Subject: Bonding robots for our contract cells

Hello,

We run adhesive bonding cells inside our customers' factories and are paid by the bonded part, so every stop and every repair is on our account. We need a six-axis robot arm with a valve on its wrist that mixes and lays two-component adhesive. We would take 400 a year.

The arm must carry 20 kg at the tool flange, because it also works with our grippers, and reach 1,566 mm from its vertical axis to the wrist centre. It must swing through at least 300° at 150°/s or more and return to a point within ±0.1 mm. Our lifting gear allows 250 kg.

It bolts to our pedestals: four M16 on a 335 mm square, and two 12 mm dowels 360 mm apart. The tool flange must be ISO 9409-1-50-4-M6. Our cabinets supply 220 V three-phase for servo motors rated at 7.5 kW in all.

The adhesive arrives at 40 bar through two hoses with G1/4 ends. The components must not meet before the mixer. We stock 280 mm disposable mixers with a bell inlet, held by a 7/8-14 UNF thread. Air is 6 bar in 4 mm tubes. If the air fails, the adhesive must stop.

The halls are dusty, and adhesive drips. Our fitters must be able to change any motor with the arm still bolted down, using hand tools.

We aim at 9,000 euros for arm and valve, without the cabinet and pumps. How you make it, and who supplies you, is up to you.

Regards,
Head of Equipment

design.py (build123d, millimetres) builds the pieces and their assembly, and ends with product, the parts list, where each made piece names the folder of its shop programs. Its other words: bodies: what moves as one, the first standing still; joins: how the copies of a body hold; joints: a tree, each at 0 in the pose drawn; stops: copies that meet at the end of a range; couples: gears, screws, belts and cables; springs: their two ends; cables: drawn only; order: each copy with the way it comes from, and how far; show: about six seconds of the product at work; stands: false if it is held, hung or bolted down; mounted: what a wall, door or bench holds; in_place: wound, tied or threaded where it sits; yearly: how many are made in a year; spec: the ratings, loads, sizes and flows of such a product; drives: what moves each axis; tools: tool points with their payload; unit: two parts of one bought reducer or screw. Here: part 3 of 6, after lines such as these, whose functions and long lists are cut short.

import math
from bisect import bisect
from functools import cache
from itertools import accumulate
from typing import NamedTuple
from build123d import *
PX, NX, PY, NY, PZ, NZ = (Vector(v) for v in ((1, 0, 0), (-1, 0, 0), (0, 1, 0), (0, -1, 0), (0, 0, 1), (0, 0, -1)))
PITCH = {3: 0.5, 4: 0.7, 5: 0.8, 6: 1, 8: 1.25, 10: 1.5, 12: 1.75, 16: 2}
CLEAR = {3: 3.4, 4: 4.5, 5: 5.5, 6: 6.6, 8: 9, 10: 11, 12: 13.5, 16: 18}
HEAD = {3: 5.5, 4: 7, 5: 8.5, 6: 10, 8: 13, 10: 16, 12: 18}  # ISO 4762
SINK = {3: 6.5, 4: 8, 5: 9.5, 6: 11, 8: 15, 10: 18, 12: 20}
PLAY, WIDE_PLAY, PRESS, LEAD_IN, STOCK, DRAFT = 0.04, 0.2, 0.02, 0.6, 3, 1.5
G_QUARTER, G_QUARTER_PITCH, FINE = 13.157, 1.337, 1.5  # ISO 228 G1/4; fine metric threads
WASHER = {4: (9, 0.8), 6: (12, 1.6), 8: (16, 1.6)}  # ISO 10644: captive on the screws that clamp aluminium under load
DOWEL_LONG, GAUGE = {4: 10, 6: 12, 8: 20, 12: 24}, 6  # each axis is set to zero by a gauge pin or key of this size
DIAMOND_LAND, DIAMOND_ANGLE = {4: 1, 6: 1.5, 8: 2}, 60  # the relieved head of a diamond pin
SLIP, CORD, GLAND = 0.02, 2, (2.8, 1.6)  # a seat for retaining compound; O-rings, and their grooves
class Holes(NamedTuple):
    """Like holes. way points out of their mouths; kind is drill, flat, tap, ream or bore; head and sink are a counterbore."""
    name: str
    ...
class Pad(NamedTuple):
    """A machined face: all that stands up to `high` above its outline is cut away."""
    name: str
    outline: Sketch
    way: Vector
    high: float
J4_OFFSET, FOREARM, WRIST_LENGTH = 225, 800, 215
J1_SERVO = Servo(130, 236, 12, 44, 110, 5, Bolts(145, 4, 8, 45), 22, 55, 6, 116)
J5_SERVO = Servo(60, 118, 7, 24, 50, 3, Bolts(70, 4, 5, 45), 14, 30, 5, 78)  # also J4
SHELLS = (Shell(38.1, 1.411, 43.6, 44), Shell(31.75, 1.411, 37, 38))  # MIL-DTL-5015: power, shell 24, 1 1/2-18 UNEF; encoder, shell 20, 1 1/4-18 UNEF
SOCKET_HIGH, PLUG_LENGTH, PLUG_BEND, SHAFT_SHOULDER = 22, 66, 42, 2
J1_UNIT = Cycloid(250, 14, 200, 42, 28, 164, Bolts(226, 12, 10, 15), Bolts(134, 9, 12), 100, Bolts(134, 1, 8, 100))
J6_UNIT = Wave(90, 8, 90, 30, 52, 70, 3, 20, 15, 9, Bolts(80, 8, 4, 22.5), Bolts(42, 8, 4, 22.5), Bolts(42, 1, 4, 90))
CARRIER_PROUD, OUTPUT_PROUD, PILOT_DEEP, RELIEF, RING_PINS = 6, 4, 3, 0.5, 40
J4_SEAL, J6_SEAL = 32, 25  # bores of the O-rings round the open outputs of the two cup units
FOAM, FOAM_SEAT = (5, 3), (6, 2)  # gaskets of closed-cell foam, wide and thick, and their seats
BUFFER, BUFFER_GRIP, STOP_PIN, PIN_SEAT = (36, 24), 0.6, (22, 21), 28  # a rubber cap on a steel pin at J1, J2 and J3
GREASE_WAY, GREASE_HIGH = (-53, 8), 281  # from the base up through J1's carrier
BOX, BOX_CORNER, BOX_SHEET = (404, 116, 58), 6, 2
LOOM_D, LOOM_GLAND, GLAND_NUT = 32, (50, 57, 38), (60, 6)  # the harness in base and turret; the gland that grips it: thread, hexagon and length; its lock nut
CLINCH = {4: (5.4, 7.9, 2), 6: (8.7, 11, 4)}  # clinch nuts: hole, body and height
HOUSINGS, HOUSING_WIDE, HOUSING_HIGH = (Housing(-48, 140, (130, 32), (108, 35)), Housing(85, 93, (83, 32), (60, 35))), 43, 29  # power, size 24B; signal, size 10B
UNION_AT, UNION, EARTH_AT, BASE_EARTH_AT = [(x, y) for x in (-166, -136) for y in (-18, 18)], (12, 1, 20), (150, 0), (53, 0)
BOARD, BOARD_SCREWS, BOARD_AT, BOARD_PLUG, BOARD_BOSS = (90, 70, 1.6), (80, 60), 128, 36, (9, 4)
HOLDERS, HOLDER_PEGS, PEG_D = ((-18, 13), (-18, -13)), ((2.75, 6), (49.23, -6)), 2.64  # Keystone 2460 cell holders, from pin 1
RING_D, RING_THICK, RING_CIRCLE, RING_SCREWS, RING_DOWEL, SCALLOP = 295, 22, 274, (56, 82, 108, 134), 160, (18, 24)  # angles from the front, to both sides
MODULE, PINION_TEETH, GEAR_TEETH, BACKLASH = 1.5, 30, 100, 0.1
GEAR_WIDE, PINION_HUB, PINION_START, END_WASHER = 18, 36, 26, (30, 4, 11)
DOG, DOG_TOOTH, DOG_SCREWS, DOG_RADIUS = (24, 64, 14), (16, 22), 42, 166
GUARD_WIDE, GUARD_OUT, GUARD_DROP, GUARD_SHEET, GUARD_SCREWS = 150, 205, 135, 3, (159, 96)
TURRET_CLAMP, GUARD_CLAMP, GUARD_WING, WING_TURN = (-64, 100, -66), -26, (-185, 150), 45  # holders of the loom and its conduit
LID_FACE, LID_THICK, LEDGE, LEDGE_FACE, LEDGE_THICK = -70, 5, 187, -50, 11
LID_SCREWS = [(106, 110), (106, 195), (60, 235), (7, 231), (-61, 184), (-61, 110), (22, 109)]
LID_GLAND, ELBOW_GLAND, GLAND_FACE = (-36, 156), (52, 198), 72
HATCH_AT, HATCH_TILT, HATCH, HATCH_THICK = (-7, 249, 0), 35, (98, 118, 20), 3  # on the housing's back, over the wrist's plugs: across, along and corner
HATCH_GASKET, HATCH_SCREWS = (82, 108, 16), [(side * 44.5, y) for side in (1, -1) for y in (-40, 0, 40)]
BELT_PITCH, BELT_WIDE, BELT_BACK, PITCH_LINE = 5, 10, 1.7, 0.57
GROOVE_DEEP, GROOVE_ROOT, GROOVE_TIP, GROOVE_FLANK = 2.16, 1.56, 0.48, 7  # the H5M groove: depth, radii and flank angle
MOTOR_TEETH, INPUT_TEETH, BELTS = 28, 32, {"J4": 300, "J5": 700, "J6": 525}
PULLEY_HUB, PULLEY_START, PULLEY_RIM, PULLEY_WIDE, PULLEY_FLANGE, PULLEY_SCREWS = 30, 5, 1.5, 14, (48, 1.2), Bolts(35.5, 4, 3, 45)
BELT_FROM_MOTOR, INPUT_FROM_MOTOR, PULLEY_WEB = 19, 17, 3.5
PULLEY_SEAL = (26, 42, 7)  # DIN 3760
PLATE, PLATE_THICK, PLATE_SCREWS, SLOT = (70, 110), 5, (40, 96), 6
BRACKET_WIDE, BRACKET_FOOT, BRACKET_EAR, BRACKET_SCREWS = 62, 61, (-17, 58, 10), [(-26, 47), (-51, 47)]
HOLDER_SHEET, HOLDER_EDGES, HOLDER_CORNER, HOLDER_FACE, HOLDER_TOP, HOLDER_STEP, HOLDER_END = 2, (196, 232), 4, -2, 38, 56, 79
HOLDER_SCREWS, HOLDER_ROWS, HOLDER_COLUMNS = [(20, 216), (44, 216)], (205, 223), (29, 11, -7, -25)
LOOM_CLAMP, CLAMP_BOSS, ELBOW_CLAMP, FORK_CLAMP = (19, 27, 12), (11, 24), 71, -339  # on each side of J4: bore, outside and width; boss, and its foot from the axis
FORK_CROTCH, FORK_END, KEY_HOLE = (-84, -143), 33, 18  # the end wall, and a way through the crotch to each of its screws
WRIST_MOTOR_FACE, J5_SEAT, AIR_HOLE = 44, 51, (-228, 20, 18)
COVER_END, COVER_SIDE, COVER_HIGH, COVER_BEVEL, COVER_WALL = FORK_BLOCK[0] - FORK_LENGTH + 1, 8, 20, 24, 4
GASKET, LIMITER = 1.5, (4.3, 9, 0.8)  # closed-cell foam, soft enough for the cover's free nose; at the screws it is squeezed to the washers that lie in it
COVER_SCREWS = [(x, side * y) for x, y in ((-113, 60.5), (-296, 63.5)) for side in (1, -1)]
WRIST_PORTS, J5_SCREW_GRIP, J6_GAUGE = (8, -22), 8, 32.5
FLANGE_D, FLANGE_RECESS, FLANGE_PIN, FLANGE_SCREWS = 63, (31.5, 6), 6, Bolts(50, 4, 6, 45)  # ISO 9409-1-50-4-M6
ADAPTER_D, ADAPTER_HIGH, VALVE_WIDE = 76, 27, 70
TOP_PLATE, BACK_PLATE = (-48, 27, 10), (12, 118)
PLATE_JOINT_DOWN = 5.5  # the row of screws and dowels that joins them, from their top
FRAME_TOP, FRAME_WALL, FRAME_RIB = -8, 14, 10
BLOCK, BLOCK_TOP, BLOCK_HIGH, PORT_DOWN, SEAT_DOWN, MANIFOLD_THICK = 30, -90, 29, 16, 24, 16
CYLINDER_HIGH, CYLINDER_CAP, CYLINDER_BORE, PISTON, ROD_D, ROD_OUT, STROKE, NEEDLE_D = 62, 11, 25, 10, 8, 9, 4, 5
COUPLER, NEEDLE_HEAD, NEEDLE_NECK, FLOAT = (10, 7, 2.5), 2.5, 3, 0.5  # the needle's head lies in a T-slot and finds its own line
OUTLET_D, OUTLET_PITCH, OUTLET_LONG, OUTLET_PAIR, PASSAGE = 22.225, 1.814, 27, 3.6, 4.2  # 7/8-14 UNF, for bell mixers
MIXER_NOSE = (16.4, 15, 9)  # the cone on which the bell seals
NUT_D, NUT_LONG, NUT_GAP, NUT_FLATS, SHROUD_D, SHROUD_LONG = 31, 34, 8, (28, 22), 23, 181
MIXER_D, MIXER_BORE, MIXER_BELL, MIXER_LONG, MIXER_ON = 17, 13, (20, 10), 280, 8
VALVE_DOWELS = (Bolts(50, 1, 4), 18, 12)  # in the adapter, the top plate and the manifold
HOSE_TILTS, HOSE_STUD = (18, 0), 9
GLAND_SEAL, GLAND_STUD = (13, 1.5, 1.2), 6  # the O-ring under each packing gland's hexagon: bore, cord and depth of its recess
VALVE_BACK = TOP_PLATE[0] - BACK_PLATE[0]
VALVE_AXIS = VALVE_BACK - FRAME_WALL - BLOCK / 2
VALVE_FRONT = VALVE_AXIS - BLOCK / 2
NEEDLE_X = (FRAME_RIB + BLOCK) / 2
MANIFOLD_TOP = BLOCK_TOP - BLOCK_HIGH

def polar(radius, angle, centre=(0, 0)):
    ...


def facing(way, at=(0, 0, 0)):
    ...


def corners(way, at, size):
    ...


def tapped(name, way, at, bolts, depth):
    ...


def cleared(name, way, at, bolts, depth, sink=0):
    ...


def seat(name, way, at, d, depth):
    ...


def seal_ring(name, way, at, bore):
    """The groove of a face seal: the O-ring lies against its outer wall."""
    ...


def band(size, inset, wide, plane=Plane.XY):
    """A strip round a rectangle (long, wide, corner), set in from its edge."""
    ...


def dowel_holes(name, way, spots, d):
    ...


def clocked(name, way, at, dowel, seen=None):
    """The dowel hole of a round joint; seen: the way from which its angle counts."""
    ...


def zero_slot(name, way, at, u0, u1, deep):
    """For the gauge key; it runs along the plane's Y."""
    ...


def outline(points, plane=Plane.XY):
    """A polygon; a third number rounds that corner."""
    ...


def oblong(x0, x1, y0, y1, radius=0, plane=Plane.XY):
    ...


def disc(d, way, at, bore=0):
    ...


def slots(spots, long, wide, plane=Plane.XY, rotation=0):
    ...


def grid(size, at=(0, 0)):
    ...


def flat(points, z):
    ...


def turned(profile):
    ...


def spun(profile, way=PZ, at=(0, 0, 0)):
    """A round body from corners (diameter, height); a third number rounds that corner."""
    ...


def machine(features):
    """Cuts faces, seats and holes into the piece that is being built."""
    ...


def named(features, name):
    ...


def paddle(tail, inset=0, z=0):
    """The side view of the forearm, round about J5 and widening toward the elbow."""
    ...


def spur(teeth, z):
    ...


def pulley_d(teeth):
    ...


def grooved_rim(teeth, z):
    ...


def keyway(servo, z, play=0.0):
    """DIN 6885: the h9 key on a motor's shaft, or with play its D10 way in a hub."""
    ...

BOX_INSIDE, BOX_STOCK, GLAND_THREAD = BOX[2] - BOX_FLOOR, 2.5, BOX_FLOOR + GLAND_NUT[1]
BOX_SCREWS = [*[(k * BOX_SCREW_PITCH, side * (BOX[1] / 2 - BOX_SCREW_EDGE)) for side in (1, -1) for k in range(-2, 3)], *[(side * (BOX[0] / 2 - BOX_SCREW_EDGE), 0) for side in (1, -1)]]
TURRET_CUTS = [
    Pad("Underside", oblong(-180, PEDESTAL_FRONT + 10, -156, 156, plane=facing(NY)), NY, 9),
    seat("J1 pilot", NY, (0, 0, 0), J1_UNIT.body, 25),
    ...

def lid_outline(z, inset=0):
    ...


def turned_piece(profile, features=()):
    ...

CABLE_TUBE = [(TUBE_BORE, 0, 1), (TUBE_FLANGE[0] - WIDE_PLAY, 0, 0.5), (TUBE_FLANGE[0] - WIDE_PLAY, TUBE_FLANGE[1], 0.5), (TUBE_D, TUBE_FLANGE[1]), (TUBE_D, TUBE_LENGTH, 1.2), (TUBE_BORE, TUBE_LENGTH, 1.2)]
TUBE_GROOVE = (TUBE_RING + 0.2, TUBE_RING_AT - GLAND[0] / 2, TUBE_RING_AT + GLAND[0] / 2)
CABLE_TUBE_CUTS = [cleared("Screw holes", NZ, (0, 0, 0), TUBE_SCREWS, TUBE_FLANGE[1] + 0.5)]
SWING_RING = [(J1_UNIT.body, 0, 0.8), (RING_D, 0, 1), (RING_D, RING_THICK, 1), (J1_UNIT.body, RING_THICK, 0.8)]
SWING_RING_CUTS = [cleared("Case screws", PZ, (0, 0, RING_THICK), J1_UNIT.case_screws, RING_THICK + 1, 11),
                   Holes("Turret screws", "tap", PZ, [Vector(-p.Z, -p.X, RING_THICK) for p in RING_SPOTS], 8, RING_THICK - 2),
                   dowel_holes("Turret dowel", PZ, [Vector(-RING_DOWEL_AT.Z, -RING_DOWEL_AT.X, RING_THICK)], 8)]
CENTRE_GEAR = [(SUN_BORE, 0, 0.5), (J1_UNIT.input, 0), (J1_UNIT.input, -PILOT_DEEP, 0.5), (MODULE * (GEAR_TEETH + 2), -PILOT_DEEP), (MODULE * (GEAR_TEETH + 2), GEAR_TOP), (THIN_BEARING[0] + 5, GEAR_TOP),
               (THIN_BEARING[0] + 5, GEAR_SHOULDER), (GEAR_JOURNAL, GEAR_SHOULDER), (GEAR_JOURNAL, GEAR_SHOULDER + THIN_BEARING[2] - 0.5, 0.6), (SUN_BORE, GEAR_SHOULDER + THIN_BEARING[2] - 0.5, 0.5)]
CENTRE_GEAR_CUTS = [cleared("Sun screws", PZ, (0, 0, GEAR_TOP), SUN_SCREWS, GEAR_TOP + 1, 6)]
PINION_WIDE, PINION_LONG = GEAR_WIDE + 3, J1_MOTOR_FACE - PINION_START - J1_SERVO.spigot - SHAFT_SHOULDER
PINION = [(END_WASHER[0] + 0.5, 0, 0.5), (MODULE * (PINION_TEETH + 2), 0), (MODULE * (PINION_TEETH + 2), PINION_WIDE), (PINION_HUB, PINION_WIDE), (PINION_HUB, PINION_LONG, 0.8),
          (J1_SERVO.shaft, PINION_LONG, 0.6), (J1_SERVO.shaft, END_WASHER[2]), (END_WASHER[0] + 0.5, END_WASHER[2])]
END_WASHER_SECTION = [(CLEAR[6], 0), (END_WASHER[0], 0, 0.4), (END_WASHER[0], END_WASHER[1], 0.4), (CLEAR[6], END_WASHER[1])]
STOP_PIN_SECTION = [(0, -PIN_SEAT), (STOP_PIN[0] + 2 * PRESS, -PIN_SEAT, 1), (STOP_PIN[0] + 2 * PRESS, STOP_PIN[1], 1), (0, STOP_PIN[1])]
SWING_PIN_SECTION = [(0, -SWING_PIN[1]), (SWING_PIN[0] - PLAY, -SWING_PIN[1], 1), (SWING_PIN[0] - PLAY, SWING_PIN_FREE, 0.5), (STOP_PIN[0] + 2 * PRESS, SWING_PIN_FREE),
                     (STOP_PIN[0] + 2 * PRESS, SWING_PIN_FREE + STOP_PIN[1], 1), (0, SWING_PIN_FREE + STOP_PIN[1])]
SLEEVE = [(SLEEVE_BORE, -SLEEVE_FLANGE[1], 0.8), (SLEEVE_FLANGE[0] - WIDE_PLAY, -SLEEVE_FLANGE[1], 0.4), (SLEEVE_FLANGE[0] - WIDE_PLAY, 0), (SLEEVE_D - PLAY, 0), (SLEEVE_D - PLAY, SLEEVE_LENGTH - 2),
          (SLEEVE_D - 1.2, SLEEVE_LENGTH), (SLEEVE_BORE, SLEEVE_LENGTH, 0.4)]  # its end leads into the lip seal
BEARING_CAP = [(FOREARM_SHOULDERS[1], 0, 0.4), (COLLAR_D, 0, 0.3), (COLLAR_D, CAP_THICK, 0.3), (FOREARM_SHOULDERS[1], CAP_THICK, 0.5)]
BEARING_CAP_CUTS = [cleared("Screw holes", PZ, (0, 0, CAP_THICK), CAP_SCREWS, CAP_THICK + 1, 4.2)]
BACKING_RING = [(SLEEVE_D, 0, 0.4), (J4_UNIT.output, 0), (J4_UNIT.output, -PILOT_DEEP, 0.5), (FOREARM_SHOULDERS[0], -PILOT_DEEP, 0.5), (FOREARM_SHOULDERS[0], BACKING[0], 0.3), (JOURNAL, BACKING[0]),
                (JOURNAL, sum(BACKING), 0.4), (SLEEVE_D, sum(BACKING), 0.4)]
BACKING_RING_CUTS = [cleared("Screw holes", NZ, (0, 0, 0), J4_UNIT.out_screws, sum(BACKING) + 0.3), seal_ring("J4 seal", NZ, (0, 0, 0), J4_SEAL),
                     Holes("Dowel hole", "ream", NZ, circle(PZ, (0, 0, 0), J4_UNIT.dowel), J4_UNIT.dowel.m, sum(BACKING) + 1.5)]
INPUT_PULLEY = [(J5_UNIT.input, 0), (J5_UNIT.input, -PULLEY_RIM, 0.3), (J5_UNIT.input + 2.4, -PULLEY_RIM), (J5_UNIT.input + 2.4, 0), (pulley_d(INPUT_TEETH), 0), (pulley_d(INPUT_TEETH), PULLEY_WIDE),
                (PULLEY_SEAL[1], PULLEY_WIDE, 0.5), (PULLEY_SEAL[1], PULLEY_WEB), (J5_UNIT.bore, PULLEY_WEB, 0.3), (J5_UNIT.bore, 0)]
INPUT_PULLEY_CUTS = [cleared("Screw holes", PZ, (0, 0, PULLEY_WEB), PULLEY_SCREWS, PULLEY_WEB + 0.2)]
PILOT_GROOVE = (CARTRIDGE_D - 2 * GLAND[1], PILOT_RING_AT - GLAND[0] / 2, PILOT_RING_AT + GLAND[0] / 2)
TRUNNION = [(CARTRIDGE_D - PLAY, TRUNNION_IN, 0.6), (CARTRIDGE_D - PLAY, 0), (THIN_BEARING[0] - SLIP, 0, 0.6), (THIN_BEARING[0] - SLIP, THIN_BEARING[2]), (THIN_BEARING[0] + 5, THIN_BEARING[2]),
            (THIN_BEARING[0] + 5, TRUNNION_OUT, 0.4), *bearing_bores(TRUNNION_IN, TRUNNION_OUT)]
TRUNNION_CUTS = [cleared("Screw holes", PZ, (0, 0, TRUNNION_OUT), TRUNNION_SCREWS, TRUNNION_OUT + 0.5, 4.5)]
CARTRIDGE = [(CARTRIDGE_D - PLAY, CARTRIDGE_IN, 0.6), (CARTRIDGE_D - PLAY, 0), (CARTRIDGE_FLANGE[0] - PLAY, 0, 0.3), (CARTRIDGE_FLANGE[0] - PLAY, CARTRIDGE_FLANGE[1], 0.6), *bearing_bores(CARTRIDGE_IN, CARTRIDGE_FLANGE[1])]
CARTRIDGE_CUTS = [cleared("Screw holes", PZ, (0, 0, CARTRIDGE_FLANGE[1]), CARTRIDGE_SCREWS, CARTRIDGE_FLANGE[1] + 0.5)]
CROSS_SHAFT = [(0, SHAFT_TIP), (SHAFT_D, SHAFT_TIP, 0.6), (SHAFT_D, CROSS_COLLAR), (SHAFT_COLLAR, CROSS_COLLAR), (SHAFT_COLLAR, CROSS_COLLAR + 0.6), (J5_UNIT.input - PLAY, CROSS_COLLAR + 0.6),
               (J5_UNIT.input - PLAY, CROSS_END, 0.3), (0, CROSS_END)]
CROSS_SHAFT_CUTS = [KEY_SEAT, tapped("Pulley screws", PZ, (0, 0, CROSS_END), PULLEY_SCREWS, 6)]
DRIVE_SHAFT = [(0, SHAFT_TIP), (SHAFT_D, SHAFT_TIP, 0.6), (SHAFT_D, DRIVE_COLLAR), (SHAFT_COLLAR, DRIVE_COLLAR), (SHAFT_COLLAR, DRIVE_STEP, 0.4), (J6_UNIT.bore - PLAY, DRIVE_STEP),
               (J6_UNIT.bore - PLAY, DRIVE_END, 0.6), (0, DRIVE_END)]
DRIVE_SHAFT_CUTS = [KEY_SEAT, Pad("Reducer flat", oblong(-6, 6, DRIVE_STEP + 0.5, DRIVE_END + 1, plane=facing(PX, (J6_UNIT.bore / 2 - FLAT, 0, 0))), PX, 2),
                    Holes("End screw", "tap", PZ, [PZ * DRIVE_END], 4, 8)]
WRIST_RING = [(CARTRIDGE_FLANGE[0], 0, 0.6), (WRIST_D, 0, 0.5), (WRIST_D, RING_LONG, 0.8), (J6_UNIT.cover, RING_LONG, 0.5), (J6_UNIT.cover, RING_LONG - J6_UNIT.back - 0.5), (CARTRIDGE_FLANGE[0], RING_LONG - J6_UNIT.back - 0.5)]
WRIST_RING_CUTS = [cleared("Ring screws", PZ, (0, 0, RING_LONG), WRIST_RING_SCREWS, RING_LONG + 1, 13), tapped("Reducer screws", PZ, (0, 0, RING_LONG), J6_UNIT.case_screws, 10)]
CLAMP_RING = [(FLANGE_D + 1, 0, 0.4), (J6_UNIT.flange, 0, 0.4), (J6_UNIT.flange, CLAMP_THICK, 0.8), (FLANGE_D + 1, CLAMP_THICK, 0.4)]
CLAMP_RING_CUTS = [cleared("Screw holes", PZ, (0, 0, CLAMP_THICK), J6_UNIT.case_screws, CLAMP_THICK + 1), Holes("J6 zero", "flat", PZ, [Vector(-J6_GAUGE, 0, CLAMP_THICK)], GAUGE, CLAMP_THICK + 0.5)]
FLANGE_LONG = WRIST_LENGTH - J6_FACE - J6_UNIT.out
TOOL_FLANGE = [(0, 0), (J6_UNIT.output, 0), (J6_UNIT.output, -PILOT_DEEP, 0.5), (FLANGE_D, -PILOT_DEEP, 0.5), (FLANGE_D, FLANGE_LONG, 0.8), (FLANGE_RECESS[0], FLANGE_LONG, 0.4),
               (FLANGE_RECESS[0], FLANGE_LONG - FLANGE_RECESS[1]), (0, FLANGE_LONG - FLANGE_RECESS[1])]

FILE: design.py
TOOL_FLANGE_CUTS = [cleared("Output screws", PZ, (0, 0, FLANGE_LONG), J6_UNIT.out_screws, FLANGE_LONG + 0.3, 16), tapped("Tool screws", PZ, (0, 0, FLANGE_LONG), FLANGE_SCREWS, 12),
                    Holes("Pin hole", "ream", PZ, [Vector(FLANGE_SCREWS.d / 2, 0, FLANGE_LONG)], FLANGE_PIN, 7), clocked("J6 dowel", NZ, (0, 0, 0), J6_UNIT.dowel, PZ),
                    Holes("J6 zero", "flat", NZ, [Vector(-J6_GAUGE, 0, -PILOT_DEEP)], GAUGE, 20), seal_ring("J6 seal", NZ, (0, 0, 0), J6_SEAL)]
SPIGOT = FLANGE_RECESS[0] - PLAY
ADAPTER = [(18, 5, 0.5), (SPIGOT, 5, 0.6), (SPIGOT, 0), (ADAPTER_D, 0, 1), (ADAPTER_D, -ADAPTER_HIGH, 1), (SPIGOT, -ADAPTER_HIGH), (SPIGOT, -ADAPTER_HIGH - 5, 0.6), (18, -ADAPTER_HIGH - 5, 0.5)]
ADAPTER_CUTS = [cleared("Screw holes", PZ, (0, 0, 0), FLANGE_SCREWS, ADAPTER_HIGH + 0.5), Holes("Pin hole", "ream", PZ, [Vector(0, -FLANGE_SCREWS.d / 2, 0)], FLANGE_PIN, 7),
                clocked("Top plate dowel", NZ, (0, 0, -ADAPTER_HIGH), VALVE_DOWELS[0])]
NEEDLE_TOP = CYLINDER_HIGH + ROD_OUT + COUPLER[2]
NEEDLE_LONG = FRAME_TOP - NEEDLE_TOP - BLOCK_TOP + SEAT_DOWN
NEEDLE = [(0, 0), (NEEDLE_D, 0, 0.3), (NEEDLE_D, (NEEDLE_D - PASSAGE) - NEEDLE_LONG), (PASSAGE - 2, -NEEDLE_LONG - 2), (0, -NEEDLE_LONG - 2)]
NEEDLE_GROOVE = (NEEDLE_NECK, -NEEDLE_HEAD - 2.5, -NEEDLE_HEAD)
NEEDLE_COUPLER = [(0, 7), (4, 7, 0.5), (4, 0), (COUPLER[0], 0, 0.3), (COUPLER[0], -COUPLER[1], 0.3), (0, -COUPLER[1])]
T_SLOT = [Pad(name, oblong(-COUPLER[0], COUPLER[0], -wide / 2 - FLOAT, wide / 2 + FLOAT, plane=facing(NZ, NZ * COUPLER[2])), NZ, high) for name, wide, high in (
    ("Slot for the neck", NEEDLE_NECK, COUPLER[1]), ("Slot for the head", NEEDLE_D, NEEDLE_HEAD + 0.1))]
BELL_SEAT, BELL_CONE, SHROUD_BORE, SHROUD_THREAD = OUTLET_LONG - MIXER_ON - NUT_GAP + MIXER_BELL[1], MIXER_BELL[0] - MIXER_D, MIXER_D + 0.5, 16
SHROUD_CORE = round(OUTLET_D - OUTLET_PITCH, 1)
SHROUD = [(OUTLET_D, 0), (NUT_D, 0, 1.5), (NUT_D, 4 - NUT_LONG), (SHROUD_D, -NUT_LONG), (SHROUD_D, -SHROUD_LONG, 0.8), (SHROUD_BORE, -SHROUD_LONG), (SHROUD_BORE, SHROUD_BORE - MIXER_BELL[0] - BELL_SEAT),
          (SHROUD_CORE, SHROUD_CORE - MIXER_BELL[0] - BELL_SEAT), (SHROUD_CORE, -SHROUD_THREAD), (OUTLET_D, -SHROUD_THREAD)]
SHROUD_CUTS = [Pad("Spanner flat", oblong(-10, 10, *sorted((side * NUT_FLATS[0] / 2, side * NUT_D)), plane=Plane.XY.offset(-NUT_FLATS[1])), PZ, NUT_FLATS[1] + 1) for side in (1, -1)]


def grooved_piece(profile, groove, features=()):
    root, low, high = groove
    with BuildPart() as piece:
        revolve(turned(profile), Axis.Z)
        revolve(turned([(root, low), (root + 8, low), (root + 8, high), (root, high)]), Axis.Z, mode=Mode.SUBTRACT)
        machine(features)
    return piece.part


def make_cable_tube():
    return grooved_piece(CABLE_TUBE, TUBE_GROOVE, CABLE_TUBE_CUTS)


def make_swing_ring():
    return turned_piece(SWING_RING, SWING_RING_CUTS)


def without_teeth(profile, teeth):
    return [(min(d, MODULE * (teeth - 4)), *rest) for d, *rest in profile]


def toothed_rim(teeth, z):
    return Face(spur(teeth, z), [Wire.make_circle(MODULE * (teeth - 5) / 2, Plane.XY.offset(z))])


def make_centre_gear():
    with BuildPart() as gear:
        revolve(turned(without_teeth(CENTRE_GEAR, GEAR_TEETH)), Axis.Z)
        machine(CENTRE_GEAR_CUTS)
        extrude(toothed_rim(GEAR_TEETH, -PILOT_DEEP), GEAR_WIDE, dir=PZ)
    return gear.part


def make_pinion():
    with BuildPart() as pinion:
        revolve(turned(without_teeth(PINION, PINION_TEETH)), Axis.Z)
        extrude(keyway(J1_SERVO, 0, PLAY), PINION_LONG, mode=Mode.SUBTRACT)
        extrude(toothed_rim(PINION_TEETH, 0), PINION_WIDE, dir=PZ)
    return pinion.part


def make_end_washer():
    return turned_piece(END_WASHER_SECTION)


def make_swing_stop_pin():
    return turned_piece(SWING_PIN_SECTION)


def make_stop_pin():
    return turned_piece(STOP_PIN_SECTION)


def make_cable_sleeve():
    return turned_piece(SLEEVE)


def make_bearing_cap():
    return turned_piece(BEARING_CAP, BEARING_CAP_CUTS)


def make_backing_ring():
    return turned_piece(BACKING_RING, BACKING_RING_CUTS)


def make_input_pulley():
    """Without flanges: the motor's pulley has both, and guides the belt."""
    with BuildPart() as pulley:
        revolve(turned([(min(d, pulley_d(INPUT_TEETH) - 2 * GROOVE_DEEP - 1), *rest) for d, *rest in INPUT_PULLEY]), Axis.Z)
        extrude(grooved_rim(INPUT_TEETH, 0), PULLEY_WIDE, dir=PZ)
        machine(INPUT_PULLEY_CUTS)
    return pulley.part


def make_trunnion():
    return grooved_piece(TRUNNION, PILOT_GROOVE, TRUNNION_CUTS)


def make_cartridge():
    return grooved_piece(CARTRIDGE, PILOT_GROOVE, CARTRIDGE_CUTS)


def make_cross_shaft():
    return turned_piece(CROSS_SHAFT, CROSS_SHAFT_CUTS)


def make_drive_shaft():
    return turned_piece(DRIVE_SHAFT, DRIVE_SHAFT_CUTS)


def make_wrist_ring():
    return turned_piece(WRIST_RING, WRIST_RING_CUTS)


def make_clamp_ring():
    return turned_piece(CLAMP_RING, CLAMP_RING_CUTS)


def make_tool_flange():
    return turned_piece(TOOL_FLANGE, TOOL_FLANGE_CUTS)


def make_adapter():
    return turned_piece(ADAPTER, ADAPTER_CUTS)


def make_needle():
    return grooved_piece(NEEDLE, NEEDLE_GROOVE)


def make_needle_coupler():
    return turned_piece(NEEDLE_COUPLER, T_SLOT)


def make_shroud():
    return turned_piece(SHROUD, SHROUD_CUTS)


# Milled pieces
HALF, PLATE_TOP = VALVE_WIDE / 2, -ADAPTER_HIGH
STOP_DOG_CUTS = [Holes("Screw holes", "drill", PZ, [Vector(side * DOG_SCREWS / 2, 0, DOG[2]) for side in (1, -1)], CLEAR[8], DOG[2] + 1, SINK[8], 8.5),
                 dowel_holes("Dowel", NZ, [Vector()], 12), zero_slot("J1 zero", PZ, PZ * (DOG[2] + DOG_TOOTH[1]), -DOG[0] / 2 - 1, DOG[0] / 2 + 1, 3)]
PLATE_JOINT = [Vector(x, TOP_PLATE[0], PLATE_TOP - PLATE_JOINT_DOWN) for x in (-27, -9, 9, 27)]
FRAME_JOINT = [Vector(side * 21, VALVE_BACK, z) for side in (1, -1) for z in (-50, -98)]
MANIFOLD_JOINT = [Vector(side * 24, VALVE_BACK - FRAME_WALL / 2, MANIFOLD_TOP) for side in (1, -1)]
PLATE_DOWELS = [Vector(side * VALVE_DOWELS[1], TOP_PLATE[0], PLATE_JOINT[0].Z) for side in (1, -1)]
FRAME_DOWELS = [Vector(0, p.Y, p.Z) for p in FRAME_JOINT[:2]]
MANIFOLD_DOWELS = [Vector(side * VALVE_DOWELS[2], MANIFOLD_JOINT[0].Y, MANIFOLD_TOP) for side in (1, -1)]
CYLINDER_SCREWS, BLOCK_SCREWS = (18, CYLINDER_HIGH - CYLINDER_CAP), [(0, 10), (0, -10)]

TOP_PLATE_CUTS = [seat("Pilot", NZ, (0, 0, PLATE_TOP - TOP_PLATE[2]), FLANGE_RECESS[0], TOP_PLATE[2] + 0.5), cleared("Flange screws", NZ, (0, 0, PLATE_TOP - TOP_PLATE[2]), FLANGE_SCREWS, TOP_PLATE[2] + 1, 6.5),
                  Holes("Back plate screws", "tap", NY, PLATE_JOINT, 5, 13), clocked("Adapter dowel", PZ, (0, 0, PLATE_TOP), VALVE_DOWELS[0]), dowel_holes("Back plate dowels", NY, PLATE_DOWELS, 4)]
BACK_PLATE_CUTS = [Holes("Top plate screws", "drill", NY, [p + NY * BACK_PLATE[0] for p in PLATE_JOINT], CLEAR[5], BACK_PLATE[0] + 1, SINK[5] - 0.5, 6),
                   Holes("Frame screws", "drill", NY, FRAME_JOINT, CLEAR[5], BACK_PLATE[0] + 1),
                   dowel_holes("Top plate dowels", PY, PLATE_DOWELS, 4), dowel_holes("Frame dowels", NY, FRAME_DOWELS, 4)]
FRAME_CUTS = [Holes("Back plate screws", "tap", PY, FRAME_JOINT, 5, 10), Holes("Manifold screws", "tap", NZ, MANIFOLD_JOINT, 5, 12),
              Holes("Cylinder screws", "drill", PY, [p for side in (1, -1) for p in corners(PY, (side * NEEDLE_X, VALVE_BACK, FRAME_TOP - CYLINDER_HIGH / 2), CYLINDER_SCREWS)], CLEAR[4], FRAME_WALL + 0.5, SINK[4], 8),
              dowel_holes("Back plate dowels", PY, FRAME_DOWELS, 4), dowel_holes("Manifold dowels", NZ, MANIFOLD_DOWELS, 4)]
BLOCK_CUTS = [Holes("Chamber", "flat", PZ, [Vector()], 8, SEAT_DOWN), Holes("Gland thread", "tap", PZ, [Vector()], 12, GLAND_STUD + 0.5, GLAND_SEAL[0] + 2 * GLAND_SEAL[1], GLAND_SEAL[2], 1),
              Holes("Outlet", "drill", NZ, [NZ * BLOCK_HIGH], PASSAGE, BLOCK_HIGH - SEAT_DOWN + 1, 9, 1.2), Holes("Manifold screws", "tap", NZ, [Vector(*at, -BLOCK_HIGH) for at in BLOCK_SCREWS], 4, 8),
              Holes("Port", "tap", PX, [Vector(BLOCK / 2, 0, -PORT_DOWN)], G_QUARTER, HOSE_STUD + 2.1, pitch=G_QUARTER_PITCH)]
MANIFOLD_BOTTOM, GALLERY = MANIFOLD_TOP - MANIFOLD_THICK, MANIFOLD_TOP - MANIFOLD_THICK / 2
MANIFOLD_CUTS = [
    Holes("Inlets", "drill", PZ, [Vector(side * NEEDLE_X, VALVE_AXIS, MANIFOLD_TOP) for side in (1, -1)], 5, MANIFOLD_THICK / 2 + 2.5),
    Holes("Outlets", "drill", NZ, [Vector(side * OUTLET_PAIR, VALVE_AXIS, MANIFOLD_BOTTOM - OUTLET_LONG) for side in (1, -1)], PASSAGE, OUTLET_LONG + MANIFOLD_THICK / 2 + 2.5),
    dowel_holes("Frame dowels", PZ, MANIFOLD_DOWELS, 4),
    *[Holes("Gallery", "drill", way, [way * HALF + Vector(0, VALVE_AXIS, GALLERY)], PASSAGE, HALF - OUTLET_PAIR) for way in (PX, NX)],
    *[Holes("Gallery plug", "tap", way, [way * HALF + Vector(0, VALVE_AXIS, GALLERY)], 5, 9.5, 9, 2.5) for way in (PX, NX)],
    Holes("Block screws", "drill", NZ, [Vector(side * NEEDLE_X + x, VALVE_AXIS + y, MANIFOLD_BOTTOM) for side in (1, -1) for x, y in BLOCK_SCREWS], CLEAR[4], MANIFOLD_THICK + 1, SINK[4] - 0.5, 6),
    Holes("Frame screws", "drill", NZ, [p + NZ * MANIFOLD_THICK for p in MANIFOLD_JOINT], CLEAR[5], MANIFOLD_THICK + 1, SINK[5], 6),
]
THREAD_END = MIXER_NOSE[2] - OUTLET_LONG
OUTLET = [(0, 1), (24, 1), (24, -1), (19, -1), (19, -5), (OUTLET_D, -5), (OUTLET_D, THREAD_END, 1.2), (MIXER_NOSE[0], THREAD_END), (MIXER_NOSE[1], -OUTLET_LONG), (0, -OUTLET_LONG)]


def block(x0, x1, y0, y1, z0, z1, features):
    with BuildPart() as piece:
        extrude(oblong(x0, x1, y0, y1, plane=Plane.XY.offset(z0)), z1 - z0)
        machine(features)
    return piece.part


def make_stop_dog():
    deep, wide, thick = DOG
    with BuildPart() as dog:
        extrude(oblong(-wide / 2, wide / 2, -deep / 2, deep / 2), thick)
        extrude(oblong(-DOG_TOOTH[0] / 2, DOG_TOOTH[0] / 2, -deep / 2, deep / 2), thick + DOG_TOOTH[1])
        machine(STOP_DOG_CUTS)
    return dog.part


def make_top_plate():
    return block(-HALF, HALF, *TOP_PLATE[:2], PLATE_TOP - TOP_PLATE[2], PLATE_TOP, TOP_PLATE_CUTS)


def make_back_plate():
    return block(-HALF, HALF, VALVE_BACK, TOP_PLATE[0], PLATE_TOP - BACK_PLATE[1], PLATE_TOP, BACK_PLATE_CUTS)


def make_valve_frame():
    with BuildPart() as frame:
        extrude(oblong(-HALF, HALF, VALVE_BACK - FRAME_WALL, VALVE_BACK, plane=Plane.XY.offset(MANIFOLD_TOP)), FRAME_TOP - MANIFOLD_TOP)
        extrude(oblong(0.2 - FRAME_RIB / 2, FRAME_RIB / 2 - 0.2, VALVE_FRONT, VALVE_BACK, plane=Plane.XY.offset(MANIFOLD_TOP)), FRAME_TOP - MANIFOLD_TOP)
        machine(FRAME_CUTS)
    return frame.part


def make_valve_block():
    return block(-BLOCK / 2, BLOCK / 2, -BLOCK / 2, BLOCK / 2, -BLOCK_HIGH, 0, BLOCK_CUTS)


def make_manifold():
    with BuildPart() as manifold:
        extrude(oblong(-HALF, HALF, VALVE_FRONT, VALVE_BACK, plane=Plane.XY.offset(MANIFOLD_BOTTOM)), MANIFOLD_THICK)
        add(turned_piece(OUTLET).moved(Location((0, VALVE_AXIS, MANIFOLD_BOTTOM))))
        machine(MANIFOLD_CUTS)
    return manifold.part


# Sheet pieces
CONNECTOR_PLATE_CUTS = [Holes("Box screws", "drill", PZ, flat(BOX_SCREWS, BOX_SHEET), CLEAR[4], 3),
                        Holes("Clinch nuts", "drill", PZ, flat([p for h in HOUSINGS for p in grid(h.screws, (h.at, 0))], BOX_SHEET), CLINCH[4][0], 3),
                        Holes("Air unions", "drill", PZ, flat(UNION_AT, BOX_SHEET), UNION[0] + 1, 3), Holes("Earth stud", "drill", PZ, flat([EARTH_AT], BOX_SHEET), CLEAR[5], 3)]
LID_CUTS = [Holes("Screw holes", "drill", NZ, flat(LID_SCREWS, -LID_THICK), CLEAR[4], LID_THICK + 1), Holes("Conduit thread", "tap", NZ, flat([LID_GLAND], -LID_THICK), 25, LID_THICK + 3, pitch=FINE)]
MOTOR_PLATE_CUTS = [tapped("Motor screws", PZ, (0, 0, PLATE_THICK), J5_SERVO.screws, PLATE_THICK + 2)]
BRACKET_CUTS = [tapped("Motor screws", PX, (PLATE_THICK, 0, 0), J5_SERVO.screws, PLATE_THICK + 2)]
HATCH_CUTS = [Holes("Screw holes", "drill", PZ, flat(HATCH_SCREWS, HATCH_THICK), CLEAR[4], HATCH_THICK + 1)]
HOLDER_FOOT, HOLDER_TAB = LEDGE_FACE + LEDGE_THICK, -CLAMP_BOSS[1]
# Sockets and unions take turns, so that a finger and thumb get at each plug
SOCKET_SPOTS, UNION_SPOTS = ([Vector(HOLDER_FACE, HOLDER_ROWS[(k + first) % 2], z) for k, z in enumerate(HOLDER_COLUMNS)] for first in (1, 0))
HOLDER_CUTS = [Holes("Sockets and unions", "drill", PX, SOCKET_SPOTS + UNION_SPOTS, UNION[0] + 0.2, HOLDER_SHEET + 1),
               Holes("Clinch nuts", "drill", PZ, flat(HOLDER_SCREWS, HOLDER_FOOT + HOLDER_SHEET), CLINCH[4][0], HOLDER_SHEET + 1),
               Holes("Clamp screw", "drill", PZ, [Vector(ELBOW_CLAMP, J4_OFFSET, HOLDER_TAB)], CLEAR[6], HOLDER_SHEET + 1)]
GUARD_TIES = [(z, -y) for z in (-50, -20, 20, 50) for y in (50, 110)]
GUARD_CUTS = [Holes("Screw holes", "drill", PY, named(TURRET_CUTS, "Guard screws").spots, CLEAR[6], GUARD_SHEET + 1),
              Holes("Clinch nut", "drill", PX, [Vector(GUARD_SHEET - GUARD_OUT, GUARD_CLAMP, 0)], CLINCH[6][0], GUARD_SHEET + 1),
              Holes("Clinch nut", "drill", PY, [Vector(GUARD_WING[0], 0, GUARD_WING[1])], CLINCH[6][0], GUARD_SHEET + 1)]
WING = [(GUARD_WING[0] - 12, GUARD_WIDE / 2), (GUARD_WING[0] - 12, GUARD_WING[1] + 13, 10), (GUARD_WING[0] + 11, GUARD_WING[1] + 13, 10), (-RING_D / 2 - 3, GUARD_WIDE / 2)]
MOTOR_HOLE = J5_SERVO.pilot + 0.3


def make_connector_plate():
    with BuildPart() as plate:
        with BuildSketch():
            RectangleRounded(*BOX[:2], BOX_CORNER)
            for housing in HOUSINGS:
                with Locations((housing.at, 0)):
                    RectangleRounded(*housing.window, 2, mode=Mode.SUBTRACT)
        extrude(amount=BOX_SHEET)
        machine(CONNECTOR_PLATE_CUTS)
    return plate.part


def make_cable_guard():
    t, out, near = GUARD_SHEET, -GUARD_OUT, -RING_D / 2 - 3
    with BuildPart() as guard:
        extrude(outline([(near, 0), (out, 0, 2 * t), (out, -GUARD_DROP), (out + t, -GUARD_DROP), (out + t, -t, t), (near, -t)]), GUARD_WIDE / 2, both=True)
        fillet(guard.edges().filter_by(Axis.X).group_by(Axis.Y)[0], 12)
        extrude(slots(GUARD_TIES, 12, 5, Plane.ZY.offset(GUARD_OUT), 90), -t, mode=Mode.SUBTRACT)
        extrude(outline(WING, Plane.XZ), t, dir=NY)
        machine(GUARD_CUTS)
    return guard.part


def make_elbow_lid():
    with BuildPart() as lid:
        extrude(lid_outline(0), -LID_THICK)
        machine(LID_CUTS)
    return lid.part


def make_elbow_hatch():
    with BuildPart() as hatch:
        with BuildSketch():
            RectangleRounded(*HATCH)
        extrude(amount=HATCH_THICK)
        machine(HATCH_CUTS)
    return hatch.part


def make_coupler_holder():
    t, face, foot, step, tab, (low, high) = HOLDER_SHEET, HOLDER_FACE, HOLDER_FOOT, HOLDER_STEP, HOLDER_TAB, HOLDER_EDGES
    side = [(face, HOLDER_TOP), (face - t, HOLDER_TOP), (face - t, foot, 2 * t), (step + t, foot, 2 * t), (step + t, tab - t, t), (HOLDER_END, tab - t), (HOLDER_END, tab),
            (step, tab, 2 * t), (step, foot + t, t), (face, foot + t, t)]
    with BuildPart() as holder:
        extrude(outline(side, Plane.XZ.offset(-low)), high - low, dir=PY)
        fillet([*holder.edges().filter_by(Axis.X).group_by(Axis.Z)[-1], *holder.edges().filter_by(Axis.Z).group_by(Axis.X)[-1]], HOLDER_CORNER)
        machine(HOLDER_CUTS)
    return holder.part


def make_motor_plate():
    with BuildPart() as plate:
        with BuildSketch():
            RectangleRounded(*PLATE, 6)
            Circle(MOTOR_HOLE / 2, mode=Mode.SUBTRACT)
            add(slots(grid(PLATE_SCREWS), CLEAR[5] + SLOT, CLEAR[5]), mode=Mode.SUBTRACT)
        extrude(amount=PLATE_THICK)
        machine(MOTOR_PLATE_CUTS)
    return plate.part


def make_motor_bracket():
    t, half, foot = PLATE_THICK, BRACKET_WIDE / 2, LEDGE_FACE
    with BuildPart() as bracket:
        extrude(outline([(0, half), (t, half), (t, foot - t, 2 * t), (-BRACKET_FOOT, foot - t), (-BRACKET_FOOT, foot), (0, foot, t)], Plane.XZ), half, both=True)
        extrude(outline([(-BRACKET_FOOT, 0), (BRACKET_EAR[0], 0), BRACKET_EAR, (-BRACKET_FOOT, *BRACKET_EAR[1:])], Plane.XY.offset(foot)), -t)
        extrude(slots(BRACKET_SCREWS, CLEAR[6] + SLOT, CLEAR[6], Plane.XY.offset(foot), 90), -t, mode=Mode.SUBTRACT)
        extrude(disc(MOTOR_HOLE, PX, (0, 0, 0)), t, mode=Mode.SUBTRACT)
        machine(BRACKET_CUTS)
    return bracket.part


def make_cover_gasket():
    with BuildPart() as gasket:
        with BuildSketch():
            add(paddle(COVER_END, 0.8))
            add(paddle(COVER_END + 4, 7), mode=Mode.SUBTRACT)
            with Locations(*[(x, y - math.copysign(3, y)) for x, y in COVER_SCREWS]):
                Circle(7.5)
            with Locations(*COVER_SCREWS):
                Circle(LIMITER[1] / 2 + 0.1, mode=Mode.SUBTRACT)
        extrude(amount=GASKET)
    return gasket.part


def make_lid_gasket():
    with BuildPart() as gasket:
        with BuildSketch():
            add(lid_outline(0, 1))
            add(lid_outline(0, 9), mode=Mode.SUBTRACT)
            with Locations(*LID_SCREWS):
                Circle(6.2)
            with Locations(*LID_SCREWS):
                Circle(LIMITER[1] / 2 + 0.1, mode=Mode.SUBTRACT)
        extrude(amount=GASKET)
    return gasket.part


def make_foam_gasket(size):
    with BuildPart() as gasket:
        extrude(band(size, (FOAM_SEAT[0] - FOAM[0]) / 2, FOAM[0]), FOAM[1])
    return gasket.part


def make_battery_board():
    with BuildPart() as board:
        with BuildSketch():
            Rectangle(*BOARD[:2])
            with GridLocations(*BOARD_SCREWS, 2, 2):
                Circle(1.6, mode=Mode.SUBTRACT)
            with Locations(*HOLDERS), Locations(*HOLDER_PEGS):
                Circle(PEG_D / 2, mode=Mode.SUBTRACT)
        extrude(amount=BOARD[2])
    return board.part


# Bought parts, to their outer sizes and mounting faces
def ring(inner, outer, z0, z1, edge=0.0):
    corner = (edge,) if edge else ()
    return turned_piece([(inner, z0), (outer, z0, *corner), (outer, z1, *corner), (inner, z1)])


def hexagon(across, z):
    with BuildSketch(Plane.XY.offset(z)) as sketch:
        RegularPolygon(across / 2, 6, major_radius=False)
    return sketch.sketch


def make_screw(m, length, captive=False):
    """From the face that bears on the work: the head's, or its captive washer's."""
    washer, lift = WASHER[m] if captive else (0, 0)
    with BuildPart() as screw:
        revolve(turned([(0, lift - length), (m, lift - length, 0.4 * PITCH[m]), (m, lift), (HEAD[m], lift), (HEAD[m], lift + m, m / 10), (0, lift + m)]), Axis.Z)
        extrude(hexagon({3: 2.5, 4: 3, 5: 4, 6: 5, 8: 6, 10: 8, 12: 10}[m], lift + m), -0.55 * m, mode=Mode.SUBTRACT)
        if captive:
            extrude(disc(washer, PZ, (0, 0, 0)), lift)
    return screw.part


def make_dowel(d, length):
    return turned_piece([(0, 0), (d, 0, d / 10), (d, length, d / 10), (0, length)])


def make_diamond_pin(d, length):
    """The round half is pressed in. The head bears on two lands, and is relieved along X, which points to the pilot or the round dowel."""
    shank, head, land = d + PRESS, d - PLAY, DIAMOND_LAND[d] / 2
    corner = land + d / 2 * math.tan(math.radians(DIAMOND_ANGLE / 2))
    with BuildPart() as pin:
        revolve(turned([(0, 0), (shank, 0, d / 10), (shank, length / 2), (head, length / 2), (head, length, d / 10), (0, length)]), Axis.Z)
        for side in (1, -1):
            relief = [(side * x, y) for x, y in ((land, d / 2), (corner, 0), (land, -d / 2), (d, -d / 2), (d, d / 2))]
            extrude(outline(relief, Plane.XY.offset(length / 2)), length / 2, mode=Mode.SUBTRACT)
    return pin.part


def make_set_screw(m, length):
    with BuildPart() as screw:
        revolve(turned([(0, -length), (m, -length, 0.5), (m, 0), (0, 0)]), Axis.Z)
        extrude(hexagon(m / 2, 0), -2, mode=Mode.SUBTRACT)
    return screw.part


def make_bearing_ring(sizes, outer, share=0.32):
    bore, outside, wide = sizes
    race = bore + share * (outside - bore)
    return ring(race + 0.1, outside, 0, wide, 0.3) if outer else ring(bore, race, 0, wide)


def make_o_ring(bore, cord=CORD):
    with BuildPart() as o_ring:
        Torus((bore + cord) / 2, cord / 2)
    return o_ring.part


def make_lip_seal(sizes):
    bore, outside, wide = sizes
    lip, back = min(2, (outside - bore) / 8), wide / 4
    return turned_piece([(outside + 0.2, 0, 0.4), (outside + 0.2, wide, 0.4), (bore + lip, wide), (bore, 0.3 * wide), (bore + lip, wide / 8), (bore + 2 * lip, wide - back), (outside - 1.5 * lip, wide - back), (outside - 1.5 * lip, 0)])


def make_end_cap():
    _, outside, wide = PULLEY_SEAL
    return turned_piece([(outside + 0.2, 0, 0.4), (outside + 0.2, wide, 0.4), (0, wide), (0, wide - 1.5), (outside - 3, wide - 1.5), (outside - 3, 0)])


def make_buffer():
    (d, high), (bore, deep) = BUFFER, STOP_PIN
    return turned_piece([(bore - BUFFER_GRIP, 0), (d, 0, 0.5), (d, high, 2), (0, high), (0, deep), (bore - BUFFER_GRIP, deep)])


def make_hole_plug():
    return turned_piece([(0, 0), (KEY_HOLE + 0.4, 0, 0.8), (KEY_HOLE + 0.4, 9), (KEY_HOLE - 4, 9), (KEY_HOLE - 4, 3), (0, 3)])


MOTOR_PULLEY_HOLES = [Holes("Set screw", "tap", PX, [Vector(PULLEY_HUB / 2, 0, 11)], 4, 8)]


def make_motor_pulley():
    (flange, thick), root, bore = PULLEY_FLANGE, pulley_d(MOTOR_TEETH) - 2 * GROOVE_DEEP - 1, J5_SERVO.shaft
    near, far = BELT_FROM_MOTOR - 0.75, BELT_FROM_MOTOR + BELT_WIDE + 0.75
    with BuildPart() as pulley:
        revolve(turned([(bore, PULLEY_START, 0.5), (PULLEY_HUB, PULLEY_START, 0.5), (PULLEY_HUB, near - thick), (flange, near - thick), (flange, near), (root, near), (root, far), (flange, far),
                        (flange, far + thick), (bore, far + thick, 0.5)]), Axis.Z)
        extrude(keyway(J5_SERVO, 0, PLAY), far + thick, mode=Mode.SUBTRACT)
        machine(MOTOR_PULLEY_HOLES)
        extrude(grooved_rim(MOTOR_TEETH, near), far - near, dir=PZ)
    return pulley.part


def make_eye_bolt():
    """DIN 580 M16."""
    with BuildPart() as eye:
        revolve(turned([(0, -27), (16, -27, 1), (16, 0), (35, 0), (35, 6), (26, 13), (0, 13)]), Axis.Z)
        with Locations((0, 0, 31)):
            Torus(24.5, 6.9, rotation=(90, 0, 0))
    return eye.part


def make_screw_plug(thread, head, high):
    """Its seal lies in the head's underside."""
    with BuildPart() as plug:
        revolve(turned([(0, -thread), (thread, -thread, 0.5), (thread, 0), (head, 0), (head, high, 0.5), (0, high)]), Axis.Z)
        extrude(hexagon(thread / 2, high), -high - 1, mode=Mode.SUBTRACT)
    return plug.part


def make_clinch_nut(m):
    hole, outside, high = CLINCH[m]
    return turned_piece([(m, -0.9), (hole, -0.9), (hole, 0), (outside, 0), (outside, high), (m, high)])


def make_loom_gland():
    """Its insert has a hole for each lead and tube; they are drawn as one."""
    thread, across, long = LOOM_GLAND
    with BuildPart() as gland:
        revolve(turned([(0, -GLAND_THREAD), (thread, -GLAND_THREAD, 0.8), (thread, 0), (across - 1, 0), (across - 1, long, 7), (0, long)]), Axis.Z)
        for z, high in ((0, 6), (14, 14)):
            extrude(hexagon(across, z), high)
        Hole(LOOM_D / 2)
    return gland.part


def make_tube_grommet():
    d = AIR_HOLE[2]
    return turned_piece([(d - 5, -13, 0.6), (d + 0.4, -13, 0.8), (d + 0.4, 0), (d + 4, 0), (d + 4, 2, 0.6), (d - 5, 2, 0.6)])


class Inside(NamedTuple):
    """The rooms of a servo motor, as heights under its flange, and its journal and stator diameters."""
    front: float
    brake: float
    rear: float
    cap: float
    journal: float
    stator: float


def inside(servo):
    k, cap = servo.frame / 130, servo.cap - servo.length
    return Inside(-servo.flange - 4 * k, cap + 42 * k, cap + 14 * k, cap, servo.shaft + round(7 * k), 0.8 * servo.frame)


def sockets(servo):
    """The ends of the power socket and of the encoder socket."""
    high = SOCKET_HIGH if servo.frame > 100 else 8
    return Vector(servo.frame / 2 - 2 + high, 0, -servo.socket), Vector(0.36 * servo.frame + high + (servo.frame < 100) * 6, 0, servo.cap / 2 - servo.length)


def frame_section(servo, half, z):
    """Square, with corners cut back so that a key reaches the flange screws."""
    notch, r = servo.screws.d / 8 ** 0.5 - HEAD[servo.screws.m] / 2 - 1.5, servo.frame / 32
    quarter = [(half, notch, r), (notch, notch, 1.6 * r), (notch, half, r)]
    return outline([(x * c - y * s, x * s + y * c, radius) for c, s in ((1, 0), (0, 1), (-1, 0), (0, -1)) for x, y, radius in quarter], Plane.XY.offset(z))


def make_servo_frame(servo):
    room, half, k = inside(servo), servo.frame / 2, servo.frame / 130
    with BuildPart() as frame:
        extrude(oblong(-half, half, -half, half, 11 * k), -servo.flange)
        extrude(disc(servo.pilot - PLAY, PZ, (0, 0, 0)), servo.spigot)
        extrude(frame_section(servo, half - 2, -servo.flange), room.cap + servo.flange)
        extrude(frame_section(servo, half, room.cap), 24 * k)
        with BuildSketch(Plane.XY.offset(room.cap)):
            Rectangle(0.72 * servo.frame, 0.72 * servo.frame)
            Rectangle(0.84 * servo.frame, 0.84 * servo.frame, rotation=45, mode=Mode.INTERSECT)
        extrude(amount=-servo.cap)
        chamfer(frame.edges().group_by(Axis.Z)[0], 3 * k)
        for end, shell in zip(sockets(servo), SHELLS):
            if servo.frame > 100:
                extrude(oblong(-shell.flange / 2, shell.flange / 2, -shell.flange / 2, shell.flange / 2, 3, facing(PX, end + NX * (SOCKET_HIGH + 2))), 8)
                extrude(disc(shell.thread, PX, end), -SOCKET_HIGH)
            else:
                extrude(oblong(-9, 9, -7, 7, 2, facing(PX, end)), -15)
        if servo.frame > 100:
            with BuildSketch(Plane.XY.offset(-1)):  # ribs
                with PolarLocations(half - 2.2, 4):
                    with GridLocations(0, 62, 1, 2):
                        Rectangle(4, 6)
            extrude(amount=room.cap + 2)
            with PolarLocations(0, 4):  # heads of the tie screws
                with Locations(Location((half - 9, 31, room.cap), (180, 0, 0))):
                    add(make_screw(5, 2))
        revolve(turned([(0, servo.spigot), (room.journal + 0.2, servo.spigot), (room.journal + 0.2, 0), (room.journal * 2, 0), (room.journal * 2, room.front), (room.stator, room.front), (room.stator, room.rear),
                        (room.journal * 2, room.rear), (room.journal * 2, room.cap), (0.6 * servo.frame, room.cap), (0.6 * servo.frame, 4 * k - servo.length), (0, 4 * k - servo.length)]), Axis.Z, mode=Mode.SUBTRACT)
        machine([cleared("Flange screws", PZ, (0, 0, 0), servo.screws, servo.flange)])
    return frame.part


def make_stator(servo):
    room, ends = inside(servo), servo.frame / 12
    bore, top, bottom = 0.56 * room.stator, room.front - 1, room.brake + 1
    return turned_piece([(bore, top - ends), (bore + 4, top - ends), (bore + 4, top, 1), (room.stator - 6, top, 1), (room.stator - 6, top - ends), (room.stator, top - ends), (room.stator, bottom + ends),
                         (room.stator - 6, bottom + ends), (room.stator - 6, bottom, 1), (bore + 4, bottom, 1), (bore + 4, bottom + ends), (bore, bottom + ends)])


def make_rotor(servo):
    room, ends = inside(servo), servo.frame / 12 + 1
    magnets, shoulder, tail = 0.56 * room.stator - 1.2, servo.spigot + SHAFT_SHOULDER, room.cap - servo.cap / 2
    with BuildPart() as rotor:
        revolve(turned([(0, servo.reach), (servo.shaft - 0.02, servo.reach, 0.8), (servo.shaft - 0.02, shoulder), (room.journal - PLAY, shoulder), (room.journal - PLAY, room.front - 0.1), (room.journal + 4, room.front - 0.1),
                        (room.journal + 4, room.front - ends), (magnets, room.front - ends), (magnets, room.brake + ends), (room.journal - PLAY, room.brake + ends), (room.journal - PLAY, room.cap), (8, room.cap), (8, tail), (0, tail)]), Axis.Z)
        extrude(keyway(servo, shoulder + 2), servo.reach - shoulder - 4)
        machine(rotor_holes(servo))
    return rotor.part


def rotor_holes(servo):
    return [Holes("End screw", "tap", PZ, [PZ * servo.reach], 6, 16)] if servo.frame > 100 else []


def make_motor_bearing(servo):
    room = inside(servo)
    return ring(room.journal, 2 * room.journal, 0, room.rear - room.cap, 0.3)


def make_brake(servo):
    room = inside(servo)
    disc_at, d = room.brake - (room.brake - room.rear) / 3, room.stator - 4
    return turned_piece([(room.journal + 1, room.rear), (d, room.rear), (d, disc_at), (d - 8, disc_at), (d - 8, disc_at + 2), (d, disc_at + 2), (d, room.brake), (room.journal + 1, room.brake)])


def make_encoder(servo):
    room, d = inside(servo), 0.6 * servo.frame
    return turned_piece([(8.2, room.cap - 0.5), (d, room.cap - 0.5), (d, room.cap - 3), (d - 8, room.cap - 3), (d - 8, room.cap - 0.7 * servo.cap, 1), (0, room.cap - 0.7 * servo.cap), (0, room.cap - 0.55 * servo.cap), (8.2, room.cap - 0.55 * servo.cap)])


def make_servo_plug(shell, filter_box):
    with BuildPart() as plug:
        revolve(turned([(shell.thread, -12), (shell.nut, -12, 1), (shell.nut, 10, 1), (shell.nut - 8, 10), (shell.nut - 8, 22), (shell.nut - 4, 22, 1), (shell.nut - 4, 36, 1), (27, 36), (27, PLUG_LENGTH - 14),
                        (31, PLUG_LENGTH - 14, 1), (31, PLUG_LENGTH + 14, 6), (0, PLUG_LENGTH + 14), (0, 0), (shell.thread, 0)]), Axis.Z)
        add(spun([(0, 0), (25, 0), (25, PLUG_BEND - 18), (29, PLUG_BEND - 18), (29, PLUG_BEND - 6), (18, PLUG_BEND), (0, PLUG_BEND)], PX, (0, 0, PLUG_LENGTH)))
        if filter_box:
            extrude(oblong(-34, -12, -10, 10, 4, Plane.XY.offset(16)), 34)
    return plug.part


def cycloid_holes(unit):
    """In the case, and in the carrier: the hollow unit is tapped in the first, the others in the second."""
    dowel = clocked("Dowel", PZ, (0, 0, unit.out), unit.dowel)
    if unit is J1_UNIT:
        return [tapped("Case screws", NZ, (0, 0, 0), unit.case_screws, unit.thick)], [cleared("Carrier screws", NZ, (0, 0, 2 - unit.back), unit.out_screws, unit.back + unit.out, 13), dowel,
                                                                                     Holes("Grease way", "drill", PZ, [Vector(GREASE_WAY[0], -GREASE_WAY[1], unit.out)], 5, 22)]
    return [cleared("Case screws", PZ, (0, 0, unit.thick), unit.case_screws, unit.thick)], [tapped("Carrier screws", PZ, (0, 0, unit.out), unit.out_screws, 21), dowel]


def cycloid_levels(unit):
    """The inner ends of the two main bearings, which are 14 wide, and the thickness of a disc."""
    low, high = 16 - unit.back, unit.out - CARRIER_PROUD - 16
    return low, high, (high - low) / 2


def seal_groove(unit):
    return -14 if unit is not J1_UNIT else -RING_THICK - 10


def make_cycloid_case(unit):
    (low, high, _), bore, front = cycloid_levels(unit), unit.body - 16, unit.out - CARRIER_PROUD
    root, near, far = unit.body - 2 * GLAND[1], seal_groove(unit) + GLAND[0] / 2, seal_groove(unit) - GLAND[0] / 2
    with BuildPart() as case:
        revolve(turned([(bore, -unit.back), (unit.body - PLAY, -unit.back, 1), (unit.body - PLAY, far), (root, far), (root, near), (unit.body - PLAY, near),
                        (unit.body - PLAY, 0), (unit.flange, 0, 0.6), (unit.flange, unit.thick, 0.6), (unit.body, unit.thick), (unit.body, front, 1), (bore, front)]), Axis.Z)
        with BuildSketch(Plane.XY.offset(low)):
            with PolarLocations(bore / 2, RING_PINS):
                Circle(2.5)
        extrude(amount=high - low)
        machine(cycloid_holes(unit)[0])
    return case.part


def make_main_bearing(unit):
    return ring(unit.carrier - 5.9, unit.body - 16, 0, 14, 0.5)


def posts(unit, more, z):
    with BuildSketch(Plane.XY.offset(z)) as sketch:
        with PolarLocations(unit.out_screws.d / 2, unit.out_screws.count, unit.out_screws.phase):
            Circle(unit.out_screws.m * 0.85 + more)
    return sketch.sketch


def make_cycloid_disc(unit, phase):
    """The two discs of a reducer run half a lobe apart: phase is 0 or 1."""
    lobes, mean = RING_PINS - 1, unit.body / 2 - 12
    edge = Edge.make_spline([Vector(*polar(mean + math.cos(math.pi * (k + phase)), 180 * k / lobes)) for k in range(2 * lobes)], periodic=True)
    with BuildPart() as lobed:
        extrude(Face(Wire([edge])), cycloid_levels(unit)[2], dir=PZ)
        extrude(posts(unit, 0.8, 0), 40, mode=Mode.SUBTRACT)
        Hole(unit.input / 2 + 1)
    return lobed.part
